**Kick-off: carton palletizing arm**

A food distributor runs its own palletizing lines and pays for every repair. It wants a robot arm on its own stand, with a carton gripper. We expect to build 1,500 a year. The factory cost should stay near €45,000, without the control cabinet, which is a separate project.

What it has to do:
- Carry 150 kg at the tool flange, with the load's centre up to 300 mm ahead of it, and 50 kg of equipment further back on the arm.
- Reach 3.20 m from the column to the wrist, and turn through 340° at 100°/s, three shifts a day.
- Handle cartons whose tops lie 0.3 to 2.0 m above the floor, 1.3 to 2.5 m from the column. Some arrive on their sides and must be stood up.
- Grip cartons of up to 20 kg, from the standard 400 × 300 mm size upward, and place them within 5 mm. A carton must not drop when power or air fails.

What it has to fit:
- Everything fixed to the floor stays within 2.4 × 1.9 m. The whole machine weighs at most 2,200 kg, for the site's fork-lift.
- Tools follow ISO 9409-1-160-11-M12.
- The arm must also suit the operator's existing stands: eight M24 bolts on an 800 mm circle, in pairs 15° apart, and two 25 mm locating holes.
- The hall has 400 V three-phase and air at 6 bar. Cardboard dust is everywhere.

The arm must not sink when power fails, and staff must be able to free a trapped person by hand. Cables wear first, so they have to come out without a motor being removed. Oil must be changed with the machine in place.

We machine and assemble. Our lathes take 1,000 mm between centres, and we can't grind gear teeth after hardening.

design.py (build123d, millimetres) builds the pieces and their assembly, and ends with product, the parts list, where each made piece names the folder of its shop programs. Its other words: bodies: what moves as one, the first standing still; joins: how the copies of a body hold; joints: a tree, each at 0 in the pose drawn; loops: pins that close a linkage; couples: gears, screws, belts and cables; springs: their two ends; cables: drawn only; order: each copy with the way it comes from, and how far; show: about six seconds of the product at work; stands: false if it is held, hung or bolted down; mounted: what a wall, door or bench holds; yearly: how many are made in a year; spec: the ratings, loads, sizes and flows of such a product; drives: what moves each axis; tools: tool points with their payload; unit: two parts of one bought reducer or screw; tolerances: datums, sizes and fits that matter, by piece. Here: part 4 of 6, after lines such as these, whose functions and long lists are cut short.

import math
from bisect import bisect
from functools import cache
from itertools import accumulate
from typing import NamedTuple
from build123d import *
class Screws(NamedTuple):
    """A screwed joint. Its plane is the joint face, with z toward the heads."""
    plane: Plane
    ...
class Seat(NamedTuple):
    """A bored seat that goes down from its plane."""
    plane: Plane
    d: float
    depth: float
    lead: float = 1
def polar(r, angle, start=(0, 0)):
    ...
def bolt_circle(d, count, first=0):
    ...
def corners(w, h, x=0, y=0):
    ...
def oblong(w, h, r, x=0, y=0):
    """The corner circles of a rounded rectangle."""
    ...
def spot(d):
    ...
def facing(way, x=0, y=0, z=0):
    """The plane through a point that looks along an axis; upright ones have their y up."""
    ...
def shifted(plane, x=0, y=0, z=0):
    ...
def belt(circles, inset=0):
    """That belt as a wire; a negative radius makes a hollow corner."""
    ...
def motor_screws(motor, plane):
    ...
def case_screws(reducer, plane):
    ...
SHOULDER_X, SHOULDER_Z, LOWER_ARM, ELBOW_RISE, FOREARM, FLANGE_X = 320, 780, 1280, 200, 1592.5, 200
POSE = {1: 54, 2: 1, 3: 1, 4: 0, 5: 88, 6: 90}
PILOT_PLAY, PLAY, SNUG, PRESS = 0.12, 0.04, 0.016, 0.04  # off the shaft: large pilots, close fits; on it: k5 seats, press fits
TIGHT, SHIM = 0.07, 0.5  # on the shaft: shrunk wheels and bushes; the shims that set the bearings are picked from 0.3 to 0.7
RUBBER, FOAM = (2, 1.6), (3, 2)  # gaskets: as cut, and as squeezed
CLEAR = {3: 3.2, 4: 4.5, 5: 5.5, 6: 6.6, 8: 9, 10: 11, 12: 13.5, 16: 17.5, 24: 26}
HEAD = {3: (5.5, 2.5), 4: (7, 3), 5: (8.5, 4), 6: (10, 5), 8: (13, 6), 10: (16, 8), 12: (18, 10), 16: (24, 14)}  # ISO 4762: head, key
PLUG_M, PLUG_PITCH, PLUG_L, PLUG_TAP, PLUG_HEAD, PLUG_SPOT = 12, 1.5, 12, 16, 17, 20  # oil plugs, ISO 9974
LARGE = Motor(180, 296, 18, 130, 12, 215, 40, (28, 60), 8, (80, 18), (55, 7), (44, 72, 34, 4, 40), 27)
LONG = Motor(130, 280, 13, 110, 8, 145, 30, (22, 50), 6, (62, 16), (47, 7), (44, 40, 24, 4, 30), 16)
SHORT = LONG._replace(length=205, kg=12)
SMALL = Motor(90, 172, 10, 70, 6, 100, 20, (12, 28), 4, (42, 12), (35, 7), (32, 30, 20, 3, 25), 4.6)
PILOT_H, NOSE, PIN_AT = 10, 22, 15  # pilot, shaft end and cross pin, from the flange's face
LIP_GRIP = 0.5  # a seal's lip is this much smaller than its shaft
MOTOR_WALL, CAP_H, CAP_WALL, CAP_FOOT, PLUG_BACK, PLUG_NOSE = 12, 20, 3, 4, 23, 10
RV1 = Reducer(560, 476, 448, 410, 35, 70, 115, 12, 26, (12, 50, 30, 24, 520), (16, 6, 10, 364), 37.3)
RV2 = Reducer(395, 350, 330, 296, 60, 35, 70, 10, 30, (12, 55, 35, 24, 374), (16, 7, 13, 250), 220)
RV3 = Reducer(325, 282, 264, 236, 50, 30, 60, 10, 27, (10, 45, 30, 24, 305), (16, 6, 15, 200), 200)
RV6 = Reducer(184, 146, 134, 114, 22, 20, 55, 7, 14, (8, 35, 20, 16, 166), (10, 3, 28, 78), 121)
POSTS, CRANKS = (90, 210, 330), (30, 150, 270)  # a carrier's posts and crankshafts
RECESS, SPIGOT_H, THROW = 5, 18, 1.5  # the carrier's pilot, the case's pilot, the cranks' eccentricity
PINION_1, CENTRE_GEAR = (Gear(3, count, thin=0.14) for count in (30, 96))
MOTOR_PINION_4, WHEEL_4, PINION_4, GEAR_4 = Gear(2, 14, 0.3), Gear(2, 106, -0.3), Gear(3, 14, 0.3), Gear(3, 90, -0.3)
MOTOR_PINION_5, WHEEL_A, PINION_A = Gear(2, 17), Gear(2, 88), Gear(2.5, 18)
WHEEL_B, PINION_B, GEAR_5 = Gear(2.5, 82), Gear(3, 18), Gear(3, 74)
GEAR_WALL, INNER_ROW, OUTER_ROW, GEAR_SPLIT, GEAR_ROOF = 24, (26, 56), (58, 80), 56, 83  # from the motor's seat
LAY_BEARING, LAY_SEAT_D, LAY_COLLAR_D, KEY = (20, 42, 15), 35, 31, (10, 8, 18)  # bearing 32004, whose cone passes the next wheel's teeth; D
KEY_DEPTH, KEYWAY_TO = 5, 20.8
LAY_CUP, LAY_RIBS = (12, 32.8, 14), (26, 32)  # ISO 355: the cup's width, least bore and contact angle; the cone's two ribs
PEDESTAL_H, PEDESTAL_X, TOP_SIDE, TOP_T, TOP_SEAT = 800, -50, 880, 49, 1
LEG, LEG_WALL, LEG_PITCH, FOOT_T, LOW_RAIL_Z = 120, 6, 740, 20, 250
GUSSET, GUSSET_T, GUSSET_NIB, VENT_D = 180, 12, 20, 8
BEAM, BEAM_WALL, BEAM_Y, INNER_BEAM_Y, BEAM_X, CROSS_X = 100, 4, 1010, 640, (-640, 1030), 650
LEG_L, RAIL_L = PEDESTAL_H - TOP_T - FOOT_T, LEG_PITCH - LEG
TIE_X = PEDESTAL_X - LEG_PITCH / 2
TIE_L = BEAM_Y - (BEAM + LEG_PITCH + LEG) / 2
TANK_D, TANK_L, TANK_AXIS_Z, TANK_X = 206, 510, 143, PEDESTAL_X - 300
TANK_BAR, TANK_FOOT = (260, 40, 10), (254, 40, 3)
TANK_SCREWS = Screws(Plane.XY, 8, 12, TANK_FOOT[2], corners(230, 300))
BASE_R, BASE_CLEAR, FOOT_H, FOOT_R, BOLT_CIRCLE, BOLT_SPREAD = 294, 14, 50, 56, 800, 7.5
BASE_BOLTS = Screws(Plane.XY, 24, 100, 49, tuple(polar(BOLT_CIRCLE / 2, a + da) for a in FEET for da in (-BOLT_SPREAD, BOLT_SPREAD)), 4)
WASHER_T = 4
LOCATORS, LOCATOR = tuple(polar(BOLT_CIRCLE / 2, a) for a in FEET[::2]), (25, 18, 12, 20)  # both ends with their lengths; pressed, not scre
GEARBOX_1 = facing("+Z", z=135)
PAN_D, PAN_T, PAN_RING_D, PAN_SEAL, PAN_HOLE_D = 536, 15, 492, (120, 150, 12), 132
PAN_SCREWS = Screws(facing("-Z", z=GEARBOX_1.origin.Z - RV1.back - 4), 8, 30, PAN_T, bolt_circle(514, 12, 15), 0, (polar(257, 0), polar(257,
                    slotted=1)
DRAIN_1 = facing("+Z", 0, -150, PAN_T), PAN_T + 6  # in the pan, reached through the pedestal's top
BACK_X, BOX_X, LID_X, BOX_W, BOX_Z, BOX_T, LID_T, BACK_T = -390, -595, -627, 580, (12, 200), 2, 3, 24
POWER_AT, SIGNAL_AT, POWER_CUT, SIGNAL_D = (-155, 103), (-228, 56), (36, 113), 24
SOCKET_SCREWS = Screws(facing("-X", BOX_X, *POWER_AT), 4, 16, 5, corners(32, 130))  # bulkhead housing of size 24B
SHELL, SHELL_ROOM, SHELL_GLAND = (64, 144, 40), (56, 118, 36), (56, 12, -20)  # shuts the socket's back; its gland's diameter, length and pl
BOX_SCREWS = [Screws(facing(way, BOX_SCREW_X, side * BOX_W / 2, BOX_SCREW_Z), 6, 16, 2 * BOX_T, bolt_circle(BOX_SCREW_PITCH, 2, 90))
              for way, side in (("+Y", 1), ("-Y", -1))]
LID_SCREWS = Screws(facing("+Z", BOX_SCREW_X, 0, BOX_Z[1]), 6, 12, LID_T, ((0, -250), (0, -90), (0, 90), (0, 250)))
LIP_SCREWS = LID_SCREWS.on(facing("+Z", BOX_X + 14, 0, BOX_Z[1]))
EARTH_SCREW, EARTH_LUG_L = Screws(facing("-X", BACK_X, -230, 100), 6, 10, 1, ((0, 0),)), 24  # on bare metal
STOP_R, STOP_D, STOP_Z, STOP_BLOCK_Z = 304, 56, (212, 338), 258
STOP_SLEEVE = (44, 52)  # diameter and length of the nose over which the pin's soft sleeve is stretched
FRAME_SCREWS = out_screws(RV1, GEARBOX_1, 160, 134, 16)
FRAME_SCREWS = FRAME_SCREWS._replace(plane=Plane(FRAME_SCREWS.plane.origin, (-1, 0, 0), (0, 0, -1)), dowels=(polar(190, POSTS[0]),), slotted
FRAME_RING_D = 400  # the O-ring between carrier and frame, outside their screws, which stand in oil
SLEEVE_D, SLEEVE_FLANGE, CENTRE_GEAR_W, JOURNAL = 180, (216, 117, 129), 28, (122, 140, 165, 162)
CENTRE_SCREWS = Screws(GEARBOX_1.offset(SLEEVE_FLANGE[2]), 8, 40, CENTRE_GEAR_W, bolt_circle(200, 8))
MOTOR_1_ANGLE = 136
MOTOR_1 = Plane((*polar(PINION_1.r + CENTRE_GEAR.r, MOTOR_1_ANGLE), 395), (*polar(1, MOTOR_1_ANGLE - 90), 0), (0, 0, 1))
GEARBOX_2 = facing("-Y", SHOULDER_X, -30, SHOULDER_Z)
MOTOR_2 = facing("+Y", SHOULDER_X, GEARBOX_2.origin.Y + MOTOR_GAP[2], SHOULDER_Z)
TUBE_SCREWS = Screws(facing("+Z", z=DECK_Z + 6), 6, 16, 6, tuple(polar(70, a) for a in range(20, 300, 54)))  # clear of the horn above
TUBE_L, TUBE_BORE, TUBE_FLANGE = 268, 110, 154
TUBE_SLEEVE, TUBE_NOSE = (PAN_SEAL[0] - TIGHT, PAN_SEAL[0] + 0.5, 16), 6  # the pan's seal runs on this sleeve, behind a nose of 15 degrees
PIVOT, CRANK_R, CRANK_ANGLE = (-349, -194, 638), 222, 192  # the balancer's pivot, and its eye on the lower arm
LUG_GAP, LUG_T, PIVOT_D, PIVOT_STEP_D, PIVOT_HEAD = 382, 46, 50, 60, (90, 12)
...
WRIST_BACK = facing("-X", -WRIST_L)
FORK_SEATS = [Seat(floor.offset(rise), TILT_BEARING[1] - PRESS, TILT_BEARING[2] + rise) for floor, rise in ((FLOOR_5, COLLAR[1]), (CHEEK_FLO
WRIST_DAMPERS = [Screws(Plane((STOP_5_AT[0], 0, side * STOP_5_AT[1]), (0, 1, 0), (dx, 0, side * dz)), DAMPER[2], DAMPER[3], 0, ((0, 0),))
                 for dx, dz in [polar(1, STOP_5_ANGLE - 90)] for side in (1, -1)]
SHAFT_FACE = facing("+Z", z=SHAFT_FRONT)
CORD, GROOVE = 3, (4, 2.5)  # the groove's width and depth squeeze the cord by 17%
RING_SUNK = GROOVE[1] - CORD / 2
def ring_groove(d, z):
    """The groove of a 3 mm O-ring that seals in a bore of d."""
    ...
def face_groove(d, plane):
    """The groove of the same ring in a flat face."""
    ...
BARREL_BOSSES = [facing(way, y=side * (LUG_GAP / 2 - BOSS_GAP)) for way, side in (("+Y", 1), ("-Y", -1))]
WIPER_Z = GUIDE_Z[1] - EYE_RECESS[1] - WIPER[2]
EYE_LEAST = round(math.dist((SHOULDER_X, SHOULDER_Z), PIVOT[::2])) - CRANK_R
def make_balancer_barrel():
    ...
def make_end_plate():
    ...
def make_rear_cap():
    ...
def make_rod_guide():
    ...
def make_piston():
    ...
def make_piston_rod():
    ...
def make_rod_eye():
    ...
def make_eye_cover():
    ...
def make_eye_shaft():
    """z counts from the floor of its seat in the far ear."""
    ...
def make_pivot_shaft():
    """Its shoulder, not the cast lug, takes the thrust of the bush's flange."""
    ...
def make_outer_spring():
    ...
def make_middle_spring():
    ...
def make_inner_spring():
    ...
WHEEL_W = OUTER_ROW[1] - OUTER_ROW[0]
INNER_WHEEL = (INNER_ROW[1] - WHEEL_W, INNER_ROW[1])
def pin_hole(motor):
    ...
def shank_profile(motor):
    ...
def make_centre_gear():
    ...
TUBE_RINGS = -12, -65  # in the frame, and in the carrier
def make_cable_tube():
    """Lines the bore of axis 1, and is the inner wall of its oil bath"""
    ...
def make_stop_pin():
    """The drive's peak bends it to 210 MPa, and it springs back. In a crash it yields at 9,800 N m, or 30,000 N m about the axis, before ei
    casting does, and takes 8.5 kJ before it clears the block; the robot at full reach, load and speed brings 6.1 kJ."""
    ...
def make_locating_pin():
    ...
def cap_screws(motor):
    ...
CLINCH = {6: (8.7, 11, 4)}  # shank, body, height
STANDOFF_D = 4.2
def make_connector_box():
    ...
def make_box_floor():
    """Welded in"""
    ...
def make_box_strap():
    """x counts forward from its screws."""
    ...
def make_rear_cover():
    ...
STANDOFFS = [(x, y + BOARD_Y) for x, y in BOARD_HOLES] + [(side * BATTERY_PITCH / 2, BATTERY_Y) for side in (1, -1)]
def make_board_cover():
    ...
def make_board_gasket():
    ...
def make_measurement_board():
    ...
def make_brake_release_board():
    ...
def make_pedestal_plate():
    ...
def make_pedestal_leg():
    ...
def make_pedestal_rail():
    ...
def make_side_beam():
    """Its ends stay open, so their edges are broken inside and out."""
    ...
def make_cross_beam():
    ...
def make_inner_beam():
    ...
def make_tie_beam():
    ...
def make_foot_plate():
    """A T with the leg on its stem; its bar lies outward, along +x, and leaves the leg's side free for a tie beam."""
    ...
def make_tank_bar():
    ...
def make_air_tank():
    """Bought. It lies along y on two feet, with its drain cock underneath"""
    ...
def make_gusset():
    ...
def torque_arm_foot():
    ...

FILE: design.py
def make_torque_arm():
    """Keeps the swivel's stator with the tilting body"""
    (inner, outer, _), t = TORQUE_ARM_FOOT, TORQUE_ARM_T
    with BuildPart() as arm:
        extrude(torque_arm_foot(), t)
        with BuildSketch(Plane.XZ):
            with Locations((inner, 0)):
                Rectangle(outer - inner, t, align=Align.MIN)
        revolve(axis=Axis((0, 0, 2 * t), (-1, 0, 0)), revolution_arc=90)
        with BuildSketch(Plane.XZ.offset(t)):
            add(outline([(inner, 2 * t), (outer, 2 * t), *TORQUE_ARM]))
        extrude(amount=t)
    return arm.part


PLATE_TAPS = RAIL_SCREWS, EJECTOR_SCREWS


def make_gripper_plate():
    with BuildPart() as plate:
        with BuildSketch():
            RectangleRounded(PLATE_L, FRAME_W, PLATE_CORNER)
            Circle(ADAPTER_BORE / 2 - 8, mode=Mode.SUBTRACT)
            with Locations(SWIVEL_OUTLET):
                Circle(OUTLET_D / 2, mode=Mode.SUBTRACT)
        extrude(amount=PLATE_T)
        break_rims(Plane.XY, Plane.XY.offset(PLATE_T))
        clear_holes(PLATE_SCREWS.on(Plane.XY), SWIVEL_SCREWS.on(Plane.XY))
        for screws in PLATE_TAPS:
            with Locations(*screws.points):
                Hole(screws.m / 2)
    return plate.part


SLOT = [(15, -3), (13, -3), (13, -8), (11, -8), (7, -4), (7, 4), (11, 8), (13, 8), (13, 3), (15, 3), (15, 14), (14, 15)]
RAIL_SECTION = [turn for c, s in ((1, 0), (0, 1), (-1, 0), (0, -1)) for turn in [(c * x - s * y, s * x + c * y) for x, y in SLOT]]
RAIL_CORE = 6.8  # 30 x 30 profile with 6 mm slots
CORNER_SCREWS = [Screws(facing(way, 0, side * CROSS_RAIL_L / 2, RAIL_Z + PROFILE / 2), 8, 50, PROFILE + WIDE_WASHER[8][2],
                        ((CROSS_RAIL_X, 0), (-CROSS_RAIL_X, 0))) for way, side in (("+Y", 1), ("-Y", -1))]


def rail_section():
    return outline(RAIL_SECTION) - Face(belt(spot(RAIL_CORE)))


def make_long_rail():
    with BuildPart() as rail:
        with BuildSketch(Plane.YZ):
            add(rail_section())
        extrude(amount=FRAME_L / 2, both=True)
        for plane, x, m in ((Plane.XY, RAIL_SCREWS.points[0][0], RAIL_SCREWS.m), (Plane.XY, CUP_PITCH / 2, STEM_M),
                            (Plane.XZ, CROSS_RAIL_X, CORNER_SCREWS[0].m)):
            with Locations(plane), Locations((x, 0), (-x, 0)):
                Hole(CLEAR[m] / 2)
    return rail.part


def make_cross_rail():
    with BuildPart() as rail:
        with BuildSketch(Plane.YZ):
            add(rail_section())
        extrude(amount=CROSS_RAIL_L / 2, both=True)
        with Locations(facing("+X", CROSS_RAIL_L / 2), facing("-X", -CROSS_RAIL_L / 2)):
            Hole(CORNER_SCREWS[0].m / 2, thread_depth(CORNER_SCREWS[0])[0])
    return rail.part


# ---- Bought: standard parts

def ring(inside, outside, z0, z1):
    return turned([(inside / 2, z0), (outside / 2, z0), (outside / 2, z1), (inside / 2, z1)])


def hexagon(across, z0, z1):
    return Solid.extrude(Plane.XY.offset(z0) * outline(bolt_circle(across / math.cos(math.radians(30)), 6)), (0, 0, z1 - z0))


@cache
def make_cap_screw(m, length):
    head, key = HEAD[m]
    with BuildPart() as screw:
        add(turned([(0, -length), (m / 2, -length, -min(0.6, 0.12 * m)), (m / 2, 0), (head / 2, 0), (head / 2, m, -m / 10), (0, m)]))
        cut(hexagon(key, 0.45 * m, m))
    return screw.part


def make_base_bolt():
    with BuildPart() as bolt:
        add([turned([(0, -BASE_BOLTS.length), (12, -BASE_BOLTS.length, -0.6), (12, 0), (0, 0)]), hexagon(36, 0, 15)])
        cut(turned([(18, 15), (22, 12), (22, 15)]))
    return bolt.part


def make_washer(inside, outside, thick):
    return ring(inside, outside, 0, thick)


@cache
def make_dowel(d, length):
    return turned([(0, 0), (d / 2, 0, -d / 10), (d / 2, length, -d / 10), (0, length)])


def make_set_screw(m, length):
    return turned([(0, -length), (m / 2, -length, -0.6), (m / 2, 0), (0, 0)]) - hexagon(m / 2, -0.36 * length, 0)


def make_nut(m, across, high):
    return hexagon(across, 0, high) - rod(Plane.XY, m, 0, high)


def make_clinch_nut(m):
    shank, body, high = CLINCH[m]
    return turned([(m / 2, -0.9), (shank / 2, -0.9), (shank / 2, 0), (body / 2, 0), (body / 2, high), (m / 2, high)])


def make_standoff():
    return ring(3, STANDOFF_D, 0, STANDOFF_H)


def make_board_spacer():
    return hexagon(5.5, 0, SPACER_H) + rod(Plane.XY, 3, -6, 0) - rod(Plane.XY, 3, SPACER_H - 7, SPACER_H)


def make_oil_plug():
    return turned([(0, -PLUG_L), (PLUG_M / 2, -PLUG_L, -0.6), (PLUG_M / 2, 0), (PLUG_HEAD / 2, 0), (PLUG_HEAD / 2, 4, -0.6), (0, 4)]) - hexagon(6, -2, 4)


def make_cup_plug():
    r = CUP_PLUG_D / 2
    return turned([(0, -CUP_PLUG_H), (r, -CUP_PLUG_H, 0.8), (r, 0), (r - 0.75, 0), (r - 0.75, 0.75 - CUP_PLUG_H), (0, 0.75 - CUP_PLUG_H)])


def make_key():
    with BuildPart() as key:
        with BuildSketch(facing("+X", LAY_SEAT_D / 2 - KEY_DEPTH, 0, WHEEL_W / 2)):
            SlotOverall(KEY[2], KEY[0], rotation=90)
        extrude(amount=KEY[1])
    return key.part


def make_o_ring(d):
    """The 3 mm ring that seals in a bore of d."""
    return Solid.make_torus((d - 5 + CORD) / 2, CORD / 2)


def make_inner_ring(size):
    """A bearing's inner ring, with the room that its rollers sweep."""
    a, s, w = size[0] / 2, (size[1] - size[0]) / 2, size[2]
    return turned([(a, 0, -0.8), (a + 0.3 * s, 0), (a + 0.3 * s, 0.2 * w), (a + 0.75 * s, 0.2 * w), (a + 0.75 * s, 0.8 * w),
                   (a + 0.3 * s, 0.8 * w), (a + 0.3 * s, w), (a, w, -0.8)])


def make_outer_ring(size):
    a, s, w, gap = size[0] / 2, (size[1] - size[0]) / 2, size[2], 0.02
    return turned([(a + s, 0, -0.8), (a + s, w, -0.8), (a + 0.62 * s, w), (a + 0.62 * s, 0.8 * w + gap), (a + 0.75 * s + gap, 0.8 * w + gap),
                   (a + 0.75 * s + gap, 0.2 * w - gap), (a + 0.62 * s, 0.2 * w - gap), (a + 0.62 * s, 0)])

def lay_race(z, play=0):
    """A point of a layshaft bearing's outer race; z counts from the cup's back."""
    return LAY_CUP[1] / 2 + z * math.tan(math.radians(LAY_CUP[2])) - play / 2, z


def make_lay_cup():
    r, wide = LAY_BEARING[1] / 2, LAY_CUP[0]
    return turned([(r, 0, -0.8), (r, wide), lay_race(wide), lay_race(0)])


def make_lay_cone():
    """With the room that its rollers sweep; it lifts out of its cup."""
    r, wide, (front, back) = LAY_BEARING[0] / 2, LAY_BEARING[2], LAY_RIBS
    start, end = 1, LAY_CUP[0] - 1
    return turned([(r, 0, -0.3), (front / 2, 0), (front / 2, start), lay_race(start, PLAY), lay_race(end, PLAY), (back / 2, end),
                   (back / 2, wide), (r, wide, -0.8)])


def make_lip_seal(size):
    a, b, w = size[0] / 2, size[1] / 2, size[2]
    return turned([(b, 0, -0.5), (b, w), (a + 1, w), (a, 0.3 * w + 1), (a, 0.3 * w), (a + 2.5, 0.15 * w), (a + 3, w - 2.5), (b - 2.5, w - 2.5), (b - 2.5, 0)])


def make_guide_bush():
    return ring(ROD_D + BUSH_PLAY, BUSH[0] + TIGHT, 0, BUSH[1])


def make_pivot_bush():
    (outside, long, flange, thick), a = PIVOT_BUSH, (PIVOT_D + BUSH_PLAY) / 2
    return turned([(a, -long), ((outside + TIGHT) / 2, -long, -0.5), ((outside + TIGHT) / 2, 0), (flange / 2, 0), (flange / 2, thick), (a, thick, -0.5)])


def make_stop_pad():
    with BuildPart() as block:
        add(drafted(Plane.XY, oblong(*PAD[:2], 4), 0, PAD[2], edge=(0, 2)))
        clear_holes(PAD_SCREWS)
    return block.part


def make_stop_sleeve():
    return ring(STOP_SLEEVE[0] - 1, STOP_D, 0, STOP_SLEEVE[1])


def make_clip_post():
    return hexagon(13, 0, POST_L) - [rod(Plane.XY, POST_SCREW.m, z, z + 12) for z in (0, POST_L - 12)]


def make_damper():
    d, high, m, stud = DAMPER
    return turned([(0, -stud), (m / 2, -stud), (m / 2, 0), (d / 2, 0), (d / 2 - 2, high, 4), (0, high)])


def make_clip(clip):
    inside, wide, t, reach = clip
    loop = facing("-Y", reach, 0, inside / 2 + t)
    with BuildPart() as strap:
        with BuildSketch():
            with Locations(((reach - 8) / 2, 0)):
                Rectangle(reach + 8, wide)
            Circle(CLEAR[6] / 2, mode=Mode.SUBTRACT)
        extrude(amount=t)
        add(rod(shifted(loop, 0, 0.2), inside + 2 * t, -wide / 2, wide / 2))
        cut(rod(shifted(loop, 0, 0.2), inside, -wide, wide))
    return strap.part


def pair(d, gap=0):
    """Where a cable or hose of d and its signal cable lie, to each side of the middle of a clip or grommet."""
    return -(SIGNAL_CABLE_D + gap) / 2, (d + gap) / 2


def strand_place(kind, line):
    """The radius and angle at which a line lies in that kind of clip."""
    return CORE_R.get((kind, line), (CLIP[kind][0] - LINE_D[line]) / 2), STRANDS[kind][line]


def make_grommet():
    b, c = GROMMET[0] / 2 + GROMMET_SQUEEZE, GROMMET[1] / 2
    with BuildPart() as grommet:
        add(turned([(0, -2), (c, -2, 1), (c, 0), (b, 0), (b, HATCH_T), (c, HATCH_T), (c, HATCH_T + 2, 1), (0, HATCH_T + 2)]))
        for y, d in zip(pair(HOSE_D, GROMMET_WEB), (HOSE_D, SIGNAL_CABLE_D)):
            with Locations((0, y)):
                Hole(d / 2)
    return grommet.part


# ---- Bought: electrics and pneumatics

HOOD_H = 78


def make_power_socket():
    """A heavy-duty connector of size 24B: bulkhead housing with its hood."""
    with BuildPart() as socket:
        add([prism(Plane.XY, oblong(44, 140, 4), 0, SOCKET_SCREWS.grip), drafted(Plane.XY, oblong(43, 120, 8), 4, HOOD_H, edge=(0, 5)),
             prism(Plane.XY, oblong(POWER_CUT[0] - 1, POWER_CUT[1] - 1, 3), -14, 0)])
        clear_holes(SOCKET_SCREWS.on(Plane.XY))
    return socket.part


def shell_port(line):
    """Where a cable leaves the gland: as it lies in the base's clip, with room for rubber between. The earth lead takes the middle."""
    r, angle = (0, 0) if line == "earth" else strand_place("Base", line)
    return polar(1.3 * r, 90 - angle, (0, SHELL_GLAND[2]))


SHELL_LINES, SHELL_END = ("P1", "P2", "P3", "P4", "P5", "P6", "brakes", "earth"), -SHELL[2] - SHELL_GLAND[1]
SHELL_TAPS = SOCKET_SCREWS._replace(plane=Plane.XY, grip=SOCKET_SCREWS.grip + BOX_T)


def make_socket_shell():
    """The socket's screws draw its sealed rim against the wall"""
    with BuildPart() as shell:
        add([prism(Plane.XY, oblong(*SHELL[:2], 8), -SHELL[2], 0), rod(facing("+Z", 0, SHELL_GLAND[2]), SHELL_GLAND[0], SHELL_END, -SHELL[2])])
        cut(prism(Plane.XY, oblong(*SHELL_ROOM[:2], 4), -SHELL_ROOM[2], 0),
            *[rod(facing("+Z", *shell_port(line)), LINE_D[line], SHELL_END, 0) for line in SHELL_LINES])
        tap_holes(SHELL_TAPS)
    return shell.part


def make_coupling(kind):
    """An in-line connector, mated: the lead's half lies about z = 0, and the harness's, with its nut, toward -z."""
    r, (plug, lead) = CLIP[kind][0] / 2, COUPLING_ENDS
    return turned([(0, plug), (r - 3, plug), (r - 1, plug + 12), (r - 1, -24), (r, -24), (r, -11), (r - 1.5, -11), (r - 1.5, -9), (r, -9),
                   (r, lead - 14), (r - 3, lead), (0, lead)])


def make_signal_socket():
    return turned([(0, -14), (SIGNAL_D / 2, -14), (SIGNAL_D / 2, 0), (17, 0), (17, 4), (14, 4), (14, 10), (16, 10), (16, 30), (10, 52), (0, 52)])


def make_earth_lug():
    tongue = prism(Plane.XY, ((0, 0, 6), (EARTH_LUG_L - 8, 0, 3)), 0, EARTH_SCREW.grip)
    return tongue + rod(facing("+X", z=3.2), 6, EARTH_LUG_L - 12, EARTH_LUG_L) - rod(Plane.XY, CLEAR[EARTH_SCREW.m], 0, EARTH_SCREW.grip)


def make_cable_entry():
    """A split grommet with a port for each cable; its rim is squeezed in the cast hole."""
    r = CABLE_WINDOW.outline[0][2] + 1
    with BuildPart() as entry:
        add(turned([(0, -2), (r - 6, -2), (r - 6, -7), (r, -7, -2), (r, 7, 1), (r - 6, 7), (r - 6, 2), (0, 2)]))
        with Locations(*ENTRY_PORTS):
            Hole(SIGNAL_CABLE_D / 2)
    return entry.part


def make_button_cap():
    r, t = BUTTON_HOLE / 2, BOARD_COVER_T
    return turned([(0, t + 1.5), (r - 1.2, t + 1.5), (r - 1.2, -1.5), (r + 1, -1.5, -1), (r + 1, 0), (r, 0), (r, t), (r + 1.5, t), (r + 1.5, t + 2.5, 2), (0, t + 2.5)])


def make_battery():
    with BuildPart() as battery:
        add([prism(Plane.XY, oblong(*BATTERY[:2], 9), 0, BATTERY[2]), prism(Plane.XY, oblong(BATTERY_PITCH + 9, 9, 4), 0, BOARD_T)])
        with Locations((BATTERY_PITCH / 2, 0), (-BATTERY_PITCH / 2, 0)):
            Hole(CLEAR[3] / 2)
    return battery.part


def make_ejector():
    with BuildPart() as ejector:
        add(prism(Plane.XY, oblong(*EJECTOR[:2], 3, 0, EJECTOR_Y), 0, EJECTOR[2]))
        clear_holes(EJECTOR_SCREWS.on(Plane.XY))
    return ejector.part


def make_swivel_rotor():
    hole, r, (low, high) = ADAPTER_WAIST / 2 + 0.1, ROTOR_D / 2, SWIVEL_Z
    with BuildPart() as rotor:
        add(turned([(hole, low - 3, -0.5), (r + 4, low - 3), (r + 4, low), (r, low), (r, high), (r + 4, high), (r + 4, ADAPTER_H), (hole, ADAPTER_H)]))
        tap_holes(SWIVEL_SCREWS)
    return rotor.part


LUG_THREAD = 10


def make_swivel_stator():
    (low, high), fork = SWIVEL_Z, -1.5 * TORQUE_ARM_T
    with BuildPart() as stator:
        add([rod(Plane.XY, SWIVEL_D, low + PLAY, high - PLAY), prism(facing("-X", *SWIVEL_INLET), oblong(24, 18, 3), -12, 0),
             prism(Plane.XY, oblong(118, 22, 3, 59, fork), *SWIVEL_TAB_Z), prism(Plane.XY, oblong(122, 38, 6, -61, -9), *SWIVEL_TAB_Z),
             rod(SWIVEL_CLIP, 13, -LUG_THREAD, 0)])
        cut(rod(Plane.XY, ROTOR_D + 2 * PLAY, low, high), rod(SWIVEL_CLIP, CLIP_SCREW.m, -LUG_THREAD, 0),
            prism(Plane.XY, oblong(26, TORQUE_ARM_T + 0.4, 1, SWIVEL_LUG_R, fork), *SWIVEL_TAB_Z))
    return stator.part


def make_cup_stem():
    """A sprung holder for a suction cup, with a side port; z counts down from the rail."""
    m, r, (stud, nipple) = STEM_M / 2, STEM_D / 2, STEM_ENDS
    with BuildPart() as stem:
        add(turned([(0, -stud), (m, -stud), (m, 0), (r + 2, 0), (r + 2, 70), (r - 1, 70), (r - 1, STEM_L - 22), (r + 3, STEM_L - 22),
                    (r + 3, STEM_L), (m, STEM_L), (m, STEM_L + nipple), (0, STEM_L + nipple)]))
        add(rod(facing("-X", z=STEM_PORT[1]), 11, 0, STEM_PORT[0]))
    return stem.part


def make_suction_cup():
    r, high = CUP[0] / 2, CUP[1]
    return turned([(STEM_M / 2, 0), (13, 0), (13, 10), (r - 3, 18), (r - 13, 26), (r, high - 1), (r - 1, high), (r - 17, 26), (r - 8, 18), (10, 12), (STEM_M / 2, 12)])


# ---- Bought: servo motors; z runs from the flange's face to the cover

def motor_stations(motor):
    """Where the front shield ends, and where the rear bearing, the brake and the resolver begin."""
    rear = round(0.64 * motor.length)
    return motor.bearing[1] + 2, rear, rear + motor.bearing[1], rear + motor.bearing[1] + round(0.13 * motor.length)


def socket_of(motor):
    return Plane((motor.side / 2, 0, motor.length - PLUG_BACK), (0, 0, 1), (1, 0, 0))


def plug_screws(motor):
    _, width, high, m, length = motor.plug
    return Screws(socket_of(motor), m, length, high, ((0, width / 2 - m - 1), (0, m + 1 - width / 2)))


def plug_nose(motor):
    """The insert, keyed by one cut corner."""
    length, width, _, m, _ = motor.plug
    key, *others = corners(length - 8, width - 4 * m - 3)
    return Solid.extrude(outline([(*key, -4), *others]), (0, 0, -PLUG_NOSE))


def make_motor_plug(motor):
    """A plain hood for both cables, with its keyed insert."""
    with BuildPart() as plug:
        add([prism(Plane.XY, oblong(*motor.plug[:2], 6), 0, motor.plug[2]), plug_nose(motor)])
        clear_holes(plug_screws(motor).on(Plane.XY))
    return plug.part


def make_motor_housing(motor):
    (front, rear, brake, _), r, seat = motor_stations(motor), motor.side / 2 - MOTOR_WALL, motor.bearing[0] / 2
    seam, flat = round(0.76 * motor.length), octagon(motor)[0][1]
    with BuildPart() as housing:
        add([prism(Plane.XY, oblong(motor.side, motor.side, motor.side / 10), 0, motor.flange), prism(Plane.XY, octagon(motor), 1, seam, 0.5),
             prism(Plane.XY, octagon(motor), seam, seam + 2, 2), prism(Plane.XY, octagon(motor), seam + 2, motor.length),
             turned([(0, -PILOT_H), ((motor.pilot - PLAY) / 2, -PILOT_H, -1), ((motor.pilot - PLAY) / 2, 0), (0, 0)])])
        cut(ring_groove(motor.pilot, -PILOT_H / 2),
            turned([(0, -PILOT_H), (motor.shaft / 2 + 0.3, -PILOT_H), (motor.shaft / 2 + 0.3, 2), (seat, 2), (seat, front), (r, front), (r, rear),
                    (seat, rear), (seat, brake), (r, brake), (r, motor.length), (0, motor.length)]))
        bore(Seat(facing("-Z", z=-PILOT_H), *motor.seal, 0.5))
        flutes = [[(side * 0.75 * flat, z, motor.side / 36) for z in (motor.flange + 25, seam - 15)] for side in (1, -1)]
        cut(*[prism(facing(way), flute, motor.side / 2 - 4, motor.side) for way in ("+X", "-X", "+Y", "-Y") for flute in flutes])
        cut(socket_of(motor) * plug_nose(motor))
        clear_holes(motor_screws(motor, Plane.XY))
        tap_holes(cap_screws(motor), plug_screws(motor))
        if motor is SHORT:
            add([rod(shifted(SHIELD_SCREWS.plane, *p), 14, -2, 0) for p in SHIELD_SCREWS.points])
            cut(*[rod(shifted(SHIELD_SCREWS.plane, *p), SHIELD_SCREWS.m, -9, 0) for p in SHIELD_SCREWS.points])
    return housing.part


def make_stator(motor):
    (front, rear, _, _), r, end = motor_stations(motor), motor.side / 2 - MOTOR_WALL, motor.side / 8
    a = 0.58 * r
    return turned([(a, front + end), (a + 3, front + end), (a + 3, front + 3, 3), (r - 4, front + 3, 3), (r - 4, front + end), (r, front + end),
                   (r, rear - end), (r - 4, rear - end), (r - 4, rear - 3, 3), (a + 3, rear - 3, 3), (a + 3, rear - end), (a, rear - end)])


def make_rotor(motor):
    """Shaft, magnets, the brake's disc and the resolver's rotor."""
    (front, rear, _, resolver), r, end = motor_stations(motor), motor.side / 2 - MOTOR_WALL, motor.side / 8
    with BuildPart() as rotor:
        add([rod(Plane.XY, motor.shaft, -NOSE, resolver + 18), rod(Plane.XY, 1.16 * r - 2, front + end, rear - end),
             rod(Plane.XY, 1.5 * r, resolver - 8, resolver - 5), rod(Plane.XY, motor.shaft + 10, resolver + 3, resolver + 15)])
        bore(Seat(facing("-Z", z=-NOSE), motor.shank[0], motor.shank[1] + 1))
        cut(Rot(180, 0, 0) * pin_hole(motor))
    return rotor.part


def make_motor_bearing(motor):
    return ring(motor.shaft + PLAY, motor.bearing[0], 0, motor.bearing[1])


def make_motor_seal(motor):
    """Keeps the gearbox's oil from bearing, winding and brake. Its lip faces the oil and presses on the shaft"""
    return Pos(0, 0, -PILOT_H) * make_lip_seal((motor.shaft - LIP_GRIP, *motor.seal))


def make_brake(motor):
    (_, _, start, end), r, a = motor_stations(motor), motor.side / 2 - MOTOR_WALL, motor.shaft / 2 + 2
    return turned([(a, start), (r - 3, start), (r - 3, end), (a, end), (a, end - 4.8), (0.78 * r, end - 4.8), (0.78 * r, end - 8.2), (a, end - 8.2)])


def make_resolver(motor):
    start = motor_stations(motor)[3]
    return ring(motor.shaft + 11, motor.shaft + 32, start, start + 17)


# ---- Bought: cycloidal reducers; z runs from the flange's seat to the output. Pins and teeth aren't drawn

def reducer_stations(reducer):
    """Where the discs begin and end, where the seal begins, and where the case ends."""
    nose = reducer.out - RECESS - 3
    return reducer.bearing - reducer.back, nose - reducer.seal - reducer.bearing, nose - reducer.seal, nose


def input_stage(reducer):
    """The input gear's radius, the crankshafts' circle and diameter, and where the spur gears lie."""
    if reducer is RV1:
        return SLEEVE_D / 2, 126, 30, (96, 111)
    return round(reducer.carrier / 14), round(0.28 * reducer.carrier), round(reducer.carrier / 10), (-reducer.back - 1 - round(reducer.carrier / 16), -reducer.back - 1)


def posts(reducer, z0, z1, play=0):
    m, count, step, d = reducer.out_screws
    half, a, b = step * count / 2 + play / 2, d / 2 - m + 2 - play, d / 2 + m - 2 + play
    sector = Solid.revolve(Plane.XZ * outline([(a, z0), (b, z0), (b, z1), (a, z1)]), 2 * min(half, 30 + play / 2), Axis.Z)
    return [Rot(0, 0, post - min(half, 30 + play / 2)) * sector for post in POSTS]


def make_reducer_case(reducer):
    (start, end, _, nose), r, spigot = reducer_stations(reducer), reducer.bore / 2, (reducer.spigot - PILOT_PLAY) / 2
    screws = case_screws(reducer, Plane.XY)
    with BuildPart() as case:
        add(turned([(r, -reducer.back), (spigot - 4, -reducer.back), (spigot - 4, -SPIGOT_H), (spigot, -SPIGOT_H, -1), (spigot, 0),
                    (reducer.od / 2, 0, -1), (reducer.od / 2, reducer.flange, -1), (spigot, reducer.flange), (spigot, nose, -1), (r, nose),
                    (r, end), (r - 3, end), (r - 3, start), (r, start)]))
        cut(ring_groove(reducer.spigot, -SPIGOT_H / 2))
        clear_holes(screws)
        if screws.grip < reducer.flange:  # scallops for the screws' heads
            cut(*[prism(Plane.XY, ((x, y, 14), (1.1 * x, 1.1 * y, 24)), screws.grip, reducer.flange) for x, y in screws.points])
    return case.part


def make_main_bearing(reducer):
    return ring(reducer.carrier, reducer.bore, 0, reducer.bearing)


def make_reducer_seal(reducer):
    """Its lip is smaller than the carrier, and so presses on it."""
    return make_lip_seal((reducer.carrier - 0.5, reducer.bore, reducer.seal))


def make_carrier(reducer):
    (start, end, _, _), (gear, circle, crank, spur) = reducer_stations(reducer), input_stage(reducer)
    d, pilot, step = reducer.carrier - PLAY, (reducer.carrier - PILOT_PLAY) / 2, reducer.out - RECESS - 1
    with BuildPart() as carrier:
        add([rod(Plane.XY, d, -reducer.back, start), *posts(reducer, start, end),
             turned([(0, end), (d / 2, end), (d / 2, step), (pilot, step), (pilot, reducer.out, -1), (0, reducer.out)])])
        if reducer is RV1:
            cut(rod(Plane.XY, 2 * (2 * circle - gear + 2), spur[0] - 2, reducer.out))
            add(rod(Plane.XY, JOURNAL[1], start, JOURNAL[3]))
            cut(rod(Plane.XY, JOURNAL[0], -reducer.back, JOURNAL[3]), face_groove(FRAME_RING_D, facing("+Z", z=reducer.out)))
            lead_in(facing("+Z", z=JOURNAL[3]), JOURNAL[0])
            clear_holes(FRAME_SCREWS.on(shifted(FRAME_SCREWS.plane, z=GEARBOX_1.origin.Z)))
        else:
            cut(rod(Plane.XY, 2 * gear + 4, -reducer.back, start))
            tap_holes(carrier_screws(reducer))
        cut(*[rod(facing("+Z", *polar(circle, a)), crank, -reducer.back, max(end + reducer.bearing, spur[0])) for a in CRANKS])
    return carrier.part


def carrier_screws(reducer):
    return {RV2: ARM_2_SCREWS, RV3: ARM_3_SCREWS, RV6: DISC_SCREWS}[reducer].on(facing("+Z", z=reducer.out))


def make_cycloid_disc(reducer, side):
    """One of the two discs, which the cranks throw to opposite sides."""
    (start, end, _, _), (gear, circle, crank, _) = reducer_stations(reducer), input_stage(reducer)
    z0, z1 = (start + 0.5, (start + end) / 2 - 0.25) if side > 0 else ((start + end) / 2 + 0.25, end - 0.5)
    centre = facing("+Z", side * THROW)
    with BuildPart() as disc:
        add(rod(centre, reducer.bore - 6.4 - 2 * THROW, z0, z1))
        cut(rod(centre, JOURNAL[1] + 6 if reducer is RV1 else 2 * gear + 4, z0, z1), *posts(reducer, z0, z1, THROW + 0.5),
            *[rod(shifted(centre, *polar(circle, a)), 1.5 * crank, z0, z1) for a in CRANKS])
    return disc.part


def make_crankshaft(reducer):
    (start, end, _, _), (gear, circle, d, spur) = reducer_stations(reducer), input_stage(reducer)
    with BuildPart() as crank:
        add([rod(Plane.XY, d, min(spur[0], -reducer.back), max(end + reducer.bearing, spur[1])), rod(Plane.XY, 2 * (circle - gear) - 1, *spur),
             rod(facing("+Z", THROW), 1.5 * d, start + 0.5, (start + end) / 2), rod(facing("+Z", -THROW), 1.5 * d, (start + end) / 2, end - 0.5)])
    return crank.part


def make_input_gear(reducer, motor, gap):
    """Comes with the reducer, and sits in the rotor like a pinion."""
    r, end = input_stage(reducer)[0], gap - reducer.back - 1
    return turned([*shank_profile(motor), (r, NOSE), (r, end, -1), (0, end)]) - pin_hole(motor)


def make_input_sleeve():
    flange, z0, z1 = SLEEVE_FLANGE
    with BuildPart() as sleeve:
        add([ring(JOURNAL[2], SLEEVE_D - PLAY, input_stage(RV1)[3][0], JOURNAL[3] - 4), ring(JOURNAL[2], flange, z0, z1)])
        with Locations(Plane.XY.offset(z1)), Locations(*CENTRE_SCREWS.points):
            Hole(CENTRE_SCREWS.m / 2)
    return sleeve.part


def make_sleeve_bearing():
    return ring(JOURNAL[1], JOURNAL[2] - PLAY, input_stage(RV1)[3][0] - 2, JOURNAL[3] - 4)


# ---- Where the links stand

def on(link, plane, x=0, y=0, z=0, turn=0):
    return link * plane.location * Pos(x, y, z) * Rot(0, 0, turn)


def in_clip(name, side):
    """The middle of a clip's loop, with z along the cables."""
    kind, _, link, seat = CLIPS[name]
    inside, _, strap, reach = CLIP[kind]
    return on(link, seat, reach, 0, inside / 2 + strap + 0.2) * Rot(-90 * side, 0, 0)


def balancer_at(angle):
    """The balancer's slope, and how far its rod is drawn out, at an angle of axis 2."""
    x, z = polar(CRANK_R, CRANK_ANGLE - angle, (SHOULDER_X - PIVOT[0], SHOULDER_Z - PIVOT[2]))
    return math.degrees(math.atan2(z, x)), math.hypot(x, z) - EYE_LEAST


def meshed(phase, gear, mate, centre, mate_centre):
    """The angle at which a gear's mate has a tooth, when the gear has one at phase."""
    way = math.degrees(math.atan2(mate_centre[1] - centre[1], mate_centre[0] - centre[0]))
    return way + 180 + 180 / mate.teeth - (phase - way) * gear.teeth / mate.teeth


OVER = Rot(180, 0, 0)
FLOOR = Rot(0, 0, 90)
BASE = FLOOR * Pos(0, 0, PEDESTAL_H)
TANK = FLOOR * Pos(TANK_X, 0, LOW_RAIL_Z + LEG / 2 + TANK_BAR[2])
PAN = on(BASE, PAN_SCREWS.plane)
FRAME = BASE * Rot(0, 0, POSE[1])
ARM = FRAME * Pos(SHOULDER_X, 0, SHOULDER_Z) * Rot(0, POSE[2], 0)
HOUSING = ARM * Pos(0, 0, LOWER_ARM) * Rot(0, POSE[3], 0)
WRIST = HOUSING * Pos(FOREARM, 0, ELBOW_RISE) * Rot(POSE[4], 0, 0)
TUBE = on(WRIST, facing("+X", -FOREARM))
TILT = WRIST * Rot(0, POSE[5], 0)
DISC = TILT * Rot(POSE[6], 0, 0)
TOOL = on(DISC, facing("+X", FLANGE_X))
STATOR, ARM_FOOT = on(TILT, facing("+X", FLANGE_X)), on(TILT, GEARBOX_6, z=RV6.flange)
SLOPE, DRAWN = balancer_at(POSE[2])
BARREL = FRAME * Pos(*PIVOT) * Rot(0, 90 - SLOPE, 0) * Rot(0, 0, 180)
ROD = BARREL * Pos(0, 0, DRAWN)
SPRING_SEAT = {name: ROD * Pos(0, 0, seat) for name, (*_, seat) in SPRINGS.items()}
ROD_EYE = on(ROD, Plane((0, 0, EYE_LEAST), (0, 0, 1), (0, 1, 0)))
BOARD_COVER = on(FRAME, POCKET.plane, z=FOAM[1])
BRAKE_BOARD = BOARD_COVER * Pos(0, BOARD_Y, BOARD_COVER_T - STANDOFF_H - BOARD_T)
MEASUREMENT_BOARD = BRAKE_BOARD * Pos(0, 0, -SPACER_H) * OVER
BATTERY_SEAT = BOARD_COVER * Pos(0, BATTERY_Y, BOARD_COVER_T - STANDOFF_H) * OVER
COVER_4, COVER_5 = on(HOUSING, COVER_4_SCREWS.plane), on(WRIST, COVER_5_SCREWS.plane)

PHASE_4 = meshed(180 - POSE[4], GEAR_4, PINION_4, (0, 0), LAY_4)
PHASE_B = meshed(-POSE[5], GEAR_5, PINION_B, (0, 0), LAY_B)
PHASE_A = meshed(PHASE_B, WHEEL_B, PINION_A, LAY_B, LAY_A)
SHAFT_4, SHAFT_A, SHAFT_B = (on(HOUSING, TRAIN_4, *LAY_4, turn=PHASE_4), on(WRIST, TRAIN_5, *LAY_A, turn=PHASE_A),
                             on(WRIST, TRAIN_5, *LAY_B, turn=PHASE_B))
WHEELS = [SHAFT_4 * Pos(0, 0, OUTER_ROW[0]), SHAFT_A * Pos(0, 0, INNER_WHEEL[0]), SHAFT_B * Pos(0, 0, OUTER_ROW[0])]
LAY_BEARINGS = [shaft * end for shaft in (SHAFT_4, SHAFT_A, SHAFT_B)
                for end in (Pos(0, 0, GEAR_WALL - LAY_BEARING[2]), Pos(0, 0, GEAR_ROOF + LAY_BEARING[2]) * OVER)]
FORK_BEARINGS = [on(WRIST, seat.plane, z=-seat.depth) for seat in FORK_SEATS]
MOTOR = {1: on(FRAME, MOTOR_1), 2: on(FRAME, MOTOR_2), 3: on(HOUSING, MOTOR_3), 4: on(HOUSING, MOTOR_4), 5: on(WRIST, MOTOR_5), 6: on(TILT, MOTOR_6)}
MOTOR_SIZE = {1: LARGE, 2: LARGE, 3: LARGE, 4: LONG, 5: SHORT, 6: SMALL}
MOTOR_BODY = {1: "frame", 2: "frame", 3: "arm housing", 4: "arm housing", 5: "wrist", 6: "tilt housing"}
SOCKET = {n: on(MOTOR[n], socket_of(size)) for n, size in MOTOR_SIZE.items()}
PINION = {axis: seat * OVER for axis, seat in MOTOR.items()}
PINION[1] = FRAME * Pos(MOTOR_1.origin) * Rot(0, 0, meshed(0, CENTRE_GEAR, PINION_1, (0, 0), polar(1, MOTOR_1_ANGLE))) * OVER
PINION[4] = on(HOUSING, TRAIN_4, *MOTOR_4_AT, turn=meshed(PHASE_4, WHEEL_4, MOTOR_PINION_4, LAY_4, MOTOR_4_AT))
PINION[5] = on(WRIST, TRAIN_5, *MOTOR_5_AT, turn=meshed(PHASE_A, WHEEL_A, MOTOR_PINION_5, LAY_A, MOTOR_5_AT))
REDUCER = {1: RV1, 2: RV2, 3: RV3, 6: RV6}
CASE = {1: on(BASE, GEARBOX_1), 2: on(FRAME, GEARBOX_2), 3: on(HOUSING, GEARBOX_3), 6: on(TILT, GEARBOX_6)}
CARRIER = {1: on(FRAME, GEARBOX_1), 2: on(ARM, HUB_2), 3: on(ARM, HUB_3), 6: on(DISC, GEARBOX_6)}
SIDES = [FLOOR * Pos(PEDESTAL_X, 0, 0) * Rot(0, 0, 90 * k) for k in range(4)]
# Every clip: its kind, the body that it is part of, the axes that it is given in, and its seat
CLIPS = {"base": ("Base", "base", BASE, BASE_CLIP), "frame": ("Harness", "frame", FRAME, FRAME_CLIP),
         "low arm": ("Harness", "lower arm", ARM, ARM_CLIPS[0]), "high arm": ("Harness", "lower arm", ARM, ARM_CLIPS[1]),
         "nose": ("Harness", "arm housing", HOUSING, HOUSING_CLIPS[0]), "gear case": ("Gear case", "arm housing", HOUSING, HOUSING_CLIPS[1]),
         "branch": ("Branch", "frame", FRAME, BRANCH_CLIP), "tube": ("Wrist", "wrist", TUBE, TUBE_CLIP),
         "cheek": ("Twin", "wrist", WRIST, CHEEK_CLIP), "flange": ("Twin", "wrist", WRIST, FLANGE_CLIP),
         "cover": ("Twin", "wrist", WRIST, COVER_CLIP), "swivel": ("Twin", "tilt housing", STATOR, SWIVEL_CLIP),
         "box": ("Hose", "base", BASE, BOX_CLIP), **{line: (COUPLINGS[line][0], "wrist", WRIST, seat) for line, seat in COUPLING_CLIPS.items()}}
COUPLING = {line: in_clip(line, -side * way) for line, (_, _, side, way) in COUPLINGS.items()}
PORTS = [(on(link, plane), body) for link, body, ports in (
    (FRAME, "frame", FRAME_PORTS), (HOUSING, "arm housing", HOUSING_PORTS), (COVER_4, "arm housing", COVER_4_PORTS),
    (COVER_5, "wrist", COVER_5_PORTS), (TILT, "tilt housing", TILT_PORTS), (PAN, "base", [DRAIN_1])) for plane, _ in ports]
PAD_SEATS, DAMPER_SEATS = [on(ARM, seat.plane) for seat in PADS], [on(WRIST, seat.plane) for seat in WRIST_DAMPERS]
STEMS = [TOOL * Pos(x, y, RAIL_Z + PROFILE) * Rot(0, 0, math.copysign(90, y)) for x, y in corners(CUP_PITCH, RAIL_PITCH)]

# Every screwed joint: the body that it is part of, the axes that it is given in, and its screws.
# Cap screws are of class 12.9. All but the earth's, the dampers and the rod eye are set with locking fluid, and both gear covers on flange sealant
SCREWED = {
    "Gearbox 1": ("base", BASE, case_screws(RV1, GEARBOX_1)),
    "Oil pan": ("base", BASE, PAN_SCREWS),
    "Air tank": ("base", TANK, TANK_SCREWS),
    "Left box": ("base", BASE, BOX_SCREWS[0]),

    "Right box": ("base", BASE, BOX_SCREWS[1]),
    "Socket": ("base", BASE, SOCKET_SCREWS),
    "Rear cover": ("base", BASE, LID_SCREWS),
    "Lip": ("base", BASE, LIP_SCREWS),
    "Earth": ("base", BASE, EARTH_SCREW),
    "Centre gear": ("centre gear", FRAME, CENTRE_SCREWS),
    "Frame": ("frame", FRAME, FRAME_SCREWS),
    "Cable tube": ("frame", FRAME, TUBE_SCREWS),
    "Gearbox 2": ("frame", FRAME, case_screws(RV2, GEARBOX_2)),
    "Left pivot": ("frame", FRAME, PIVOT_SCREWS[0]),
    "Right pivot": ("frame", FRAME, PIVOT_SCREWS[1]),
    "Board cover": ("frame", FRAME, BOARD_COVER_SCREWS),
    "Board": ("frame", MEASUREMENT_BOARD, Screws(Plane.XY, 3, 6, BOARD_T, BOARD_HOLES)),
    "Battery": ("frame", BATTERY_SEAT, Screws(Plane.XY, 3, 6, BOARD_T, ((BATTERY_PITCH / 2, 0), (-BATTERY_PITCH / 2, 0)))),
    "Shoulder": ("lower arm", ARM, ARM_2_SCREWS),
    "Elbow": ("lower arm", ARM, ARM_3_SCREWS),
    "Eye shaft": ("lower arm", ARM, EYE_SCREW),
    "Low blanking": ("lower arm", ARM, BLANKING_SCREWS[0]),
    "High blanking": ("lower arm", ARM, BLANKING_SCREWS[1]),
    "End plate": ("balancer", BARREL, END_SCREWS),
    "Rear cap": ("balancer", BARREL, CAP_SCREWS),
    "Rod guide": ("balancer", BARREL, GUIDE_SCREWS),
    "Piston": ("piston rod", ROD, PISTON_SCREWS),
    "Gearbox 3": ("arm housing", HOUSING, case_screws(RV3, GEARBOX_3)),
    "Gear cover 4": ("arm housing", HOUSING, COVER_4_SCREWS),
    "Cable guide": ("arm housing", HOUSING, GUIDE_RING_SCREWS),
    "Gear 4": ("wrist", TUBE, GEAR_4_SCREWS),
    "Hatch": ("wrist", TUBE, HATCH_SCREWS),
    "Post": ("wrist", TUBE, POST_SCREW),
    "Extender": ("wrist", TUBE, TUBE_JOINT.on(SHAFT_FACE)),
    "Wrist": ("wrist", WRIST, TUBE_JOINT.on(WRIST_BACK)),
    "Gear cover 5": ("wrist", WRIST, COVER_5_SCREWS),
    "Wrist cover": ("wrist", WRIST, CHEEK_SCREWS),
    "Heat shield": ("wrist", MOTOR[5], SHIELD_SCREWS),
    "Gear 5": ("tilt housing", TILT, GEAR_5_SCREWS),
    "Trunnion": ("tilt housing", TILT, TRUNNION_SCREWS),
    "Gearbox 6": ("tilt housing", TILT, CASE_6_SCREWS._replace(points=CASE_6_SCREWS.points[2:])),
    "Torque arm": ("tilt housing", TILT, TORQUE_ARM_SCREWS),
    "Disc": ("turning disc", DISC, DISC_SCREWS),
    "Adapter": ("turning disc", TOOL, ADAPTER_SCREWS),
    "Gripper plate": ("turning disc", TOOL, PLATE_SCREWS),
    "Swivel": ("turning disc", TOOL, SWIVEL_SCREWS),
    "Rail": ("turning disc", TOOL, RAIL_SCREWS),
    "Left corner": ("turning disc", TOOL, CORNER_SCREWS[0]),
    "Right corner": ("turning disc", TOOL, CORNER_SCREWS[1]),
    "Ejector": ("turning disc", TOOL, EJECTOR_SCREWS),
    **{f"Motor {n}": (MOTOR_BODY[n], MOTOR[n], motor_screws(size, Plane.XY)) for n, size in MOTOR_SIZE.items()},
    **{f"Cover {n}": (MOTOR_BODY[n], MOTOR[n], cap_screws(size)) for n, size in MOTOR_SIZE.items()},
    **{f"Plug {n}": (MOTOR_BODY[n], MOTOR[n], plug_screws(size)) for n, size in MOTOR_SIZE.items()},
    **{f"Pad {k}": ("lower arm", ARM, screws) for k, screws in enumerate(PADS, 1)},
}


def screws_of(joint):
    _, link, screws = SCREWED[joint]
    return [on(link, screws.plane, x, y, screws.grip) * make_cap_screw(screws.m, screws.length) for x, y in screws.points]


def dowels_of(joint):
    _, link, screws = SCREWED[joint]
    return [on(link, screws.plane, x, y, -screws.pin[1] / 2) * make_dowel(*screws.pin) for x, y in screws.dowels]


def clips_of(kind):
    return [on(link, seat) * make_clip(CLIP[kind]) for its_kind, _, link, seat in CLIPS.values() if its_kind == kind]


def placed(piece, places):
    return [place * piece for place in places]


def motor_bearings(*axes):
    return [MOTOR[n] * Pos(0, 0, z) for n in axes for z in (2, motor_stations(MOTOR_SIZE[n])[1])]


def motor_ends(lift, *axes):
    return [MOTOR[n] * Pos(0, 0, MOTOR_SIZE[n].length + lift) for n in axes]


def main_bearings(n):
    return [CASE[n] * Pos(0, 0, z) for z in (-REDUCER[n].back, reducer_stations(REDUCER[n])[1])]


def crankshafts(n):
    return [CARRIER[n] * Pos(*polar(input_stage(REDUCER[n])[1], a)) for a in CRANKS]


if __name__ == "__main__":
    assembly = Compound(children=[
        *placed(make_foot_plate(), [side * Pos(-LEG_PITCH / 2, -LEG_PITCH / 2) * Rot(0, 0, turn) for side, turn in zip(SIDES, 2 * (180, 270))]),  # Foot plate
        *placed(make_pedestal_leg(), [side * Pos(-LEG_PITCH / 2, -LEG_PITCH / 2, FOOT_T + LEG_L / 2) * Rot(0, 0, 180) for side in SIDES]),  # Pedestal leg
        *placed(make_pedestal_rail(), [on(side, facing("+X", 0, -LEG_PITCH / 2, z)) for z in (LOW_RAIL_Z, PEDESTAL_H - TOP_T - LEG / 2) for side in SIDES]),  # Pedestal rail
        *placed(make_gusset(), [on(side, Plane((s * RAIL_L / 2, s * GUSSET_T / 2 - LEG_PITCH / 2, PEDESTAL_H - TOP_T - LEG), (-s, 0, 0), (0, -s, 0))) for side in SIDES[::2] for s in (1, -1)]),  # Gusset
        *placed(make_tank_bar(), [TANK * Pos(0, y, -TANK_BAR[2]) for _, y in TANK_SCREWS.points[::2]]),  # Tank bar
        TANK * make_air_tank(),  # Air tank-1
        BASE * make_pedestal_plate(),  # Pedestal plate-1
        *placed(make_tie_beam(), [on(FLOOR, facing("+Y", TIE_X, s * (BEAM_Y - (BEAM + TIE_L) / 2), BEAM / 2)) for s in (-1, 1)]),  # Tie beam
        *placed(make_inner_beam(), [on(FLOOR, facing("+X", (TIE_X + CROSS_X) / 2, s * INNER_BEAM_Y, BEAM / 2)) for s in (-1, 1)]),  # Inner beam
        on(FLOOR, facing("+Y", CROSS_X, 0, BEAM / 2)) * make_cross_beam(),  # Cross beam-1
        *placed(make_side_beam(), [on(FLOOR, facing("+X", sum(BEAM_X) / 2, s * BEAM_Y, BEAM / 2)) for s in (-1, 1)]),  # Side beam

        BASE * make_base(),  # Base-1
        *placed(make_locating_pin(), [BASE * Pos(*p) for p in LOCATORS]),  # Locating pin
        *placed(make_washer(25, 44, WASHER_T), [BASE * Pos(*p, BASE_BOLTS.grip) for p in BASE_BOLTS.points]),  # Base washer
        *placed(make_base_bolt(), [BASE * Pos(*p, BASE_BOLTS.grip + WASHER_T) for p in BASE_BOLTS.points]),  # Base bolt
        PAN * make_oil_pan(),  # Oil pan-1
        PAN * make_lip_seal(PAN_SEAL),  # Pan seal-1
        PAN * Pos(0, 0, RING_SUNK) * make_o_ring(PAN_RING_D),  # Pan O-ring-1
        BASE * make_connector_box(),  # Connector box-1
        BASE * Pos(0, 0, BASE_CLEAR) * make_box_floor(),  # Box floor-1
        *placed(make_box_strap(), [on(BASE, screws.plane, z=BOX_T, turn=turn) for screws, turn in zip(BOX_SCREWS, (180, 0))]),  # Box strap
        BASE * make_rear_cover(),  # Rear cover-1
        on(BASE, SOCKET_SCREWS.plane, z=-BOX_T) * make_socket_shell(),  # Socket shell-1
        *placed(make_clinch_nut(6), [on(BASE, LIP_SCREWS.plane, *p, -BOX_T) * OVER for p in LIP_SCREWS.points]),  # Lip nut
        on(BASE, BOX_CLIP, z=-BOX_T) * OVER * make_clinch_nut(6),  # Clip nut-1
        on(BASE, EARTH_SCREW.plane, turn=180) * make_earth_lug(),  # Earth lug-1
        on(BASE, SOCKET_SCREWS.plane) * make_power_socket(),  # Power socket-1
        on(BASE, facing("-X", BOX_X, *SIGNAL_AT)) * make_signal_socket(),  # Signal socket-1
        on(BASE, facing("+X", BOX_X + BOX_T, *SIGNAL_AT)) * make_nut(SIGNAL_D, 30, 5),  # Panel nut-1

        FRAME * make_frame(),  # Frame-1
        on(FRAME, CENTRE_SCREWS.plane) * make_centre_gear(),  # Centre gear-1
        on(FRAME, TUBE_SCREWS.plane) * make_cable_tube(),  # Cable tube-1
        on(FRAME, TUBE_SCREWS.plane, z=TUBE_NOSE - TUBE_L) * make_washer(*TUBE_SLEEVE),  # Tube sleeve-1
        *placed(make_o_ring(JOURNAL[0]), [on(FRAME, TUBE_SCREWS.plane, z=z) for z in TUBE_RINGS]),  # Tube O-ring
        CARRIER[1] * Pos(0, 0, RV1.out - RING_SUNK) * make_o_ring(FRAME_RING_D),  # Frame O-ring-1
        FRAME * Pos(STOP_R, 0, STOP_Z[1]) * make_stop_pin(),  # Stop pin-1
        FRAME * Pos(STOP_R, 0, STOP_Z[0]) * make_stop_sleeve(),  # Stop sleeve-1
        on(FRAME, STOP_SCREW) * make_set_screw(STOP_TAP.m, STOP_TAP.length),  # Stop pin screw-1
        on(FRAME, CABLE_WINDOW.plane, z=ENTRY_AT) * make_cable_entry(),  # Entry grommet-1
        on(FRAME, POCKET.plane) * make_board_gasket(),  # Board gasket-1
        BOARD_COVER * make_board_cover(),  # Board cover-1
        *placed(make_button_cap(), [BOARD_COVER * Pos(x, y + BOARD_Y) for x, y in BUTTONS]),  # Button cap
        *placed(make_standoff(), [BOARD_COVER * Pos(*p, BOARD_COVER_T) * OVER for p in STANDOFFS]),  # Standoff
        BRAKE_BOARD * make_brake_release_board(),  # Brake release board-1
        *placed(make_board_spacer(), [BRAKE_BOARD * Pos(*p) * OVER for p in BOARD_HOLES]),  # Board spacer
        MEASUREMENT_BOARD * make_measurement_board(),  # Measurement board-1
        BATTERY_SEAT * make_battery(),  # Battery-1

        ARM * make_lower_arm(),  # Lower arm-1
        *placed(make_stop_pad(), PAD_SEATS),  # Stop pad
        on(ARM, EYE_SCREW.plane) * make_eye_shaft(),  # Eye shaft-1

        BARREL * make_balancer_barrel(),  # Balancer barrel-1
        *placed(make_pivot_bush(), [on(BARREL, boss) for boss in BARREL_BOSSES]),  # Pivot bush
        *placed(make_pivot_shaft(), [on(FRAME, screws.plane) for screws in PIVOT_SCREWS]),  # Pivot shaft
        on(BARREL, END_SCREWS.plane) * make_end_plate(),  # End plate-1
        on(BARREL, CAP_SCREWS.plane) * make_rear_cap(),  # Rear cap-1
        BARREL * make_rod_guide(),  # Rod guide-1
        *placed(make_guide_bush(), [BARREL * Pos(0, 0, z) for z in (GUIDE_Z[0] + 1, WIPER_Z - BUSH[1] - 1)]),  # Guide bush
        BARREL * Pos(0, 0, WIPER_Z + WIPER[2]) * OVER * make_lip_seal(WIPER),  # Rod wiper-1
        SPRING_SEAT["Outer spring"] * make_outer_spring(),  # Outer spring-1
        SPRING_SEAT["Middle spring"] * make_middle_spring(),  # Middle spring-1
        SPRING_SEAT["Inner spring"] * make_inner_spring(),  # Inner spring-1
        ROD * make_piston(),  # Piston-1
        ROD * make_piston_rod(),  # Piston rod-1
        ROD_EYE * make_rod_eye(),  # Rod eye-1
        ROD_EYE * Pos(0, 0, -EYE_BEARING[2] / 2) * make_outer_ring(EYE_BEARING),  # Eye bearing outer-1
        ROD_EYE * Pos(0, 0, -EYE_BEARING[2] / 2) * make_inner_ring(EYE_BEARING),  # Eye bearing inner-1
        ROD_EYE * Pos(0, 0, EYE_BEARING[2] / 2) * make_eye_cover(),  # Eye cover-1
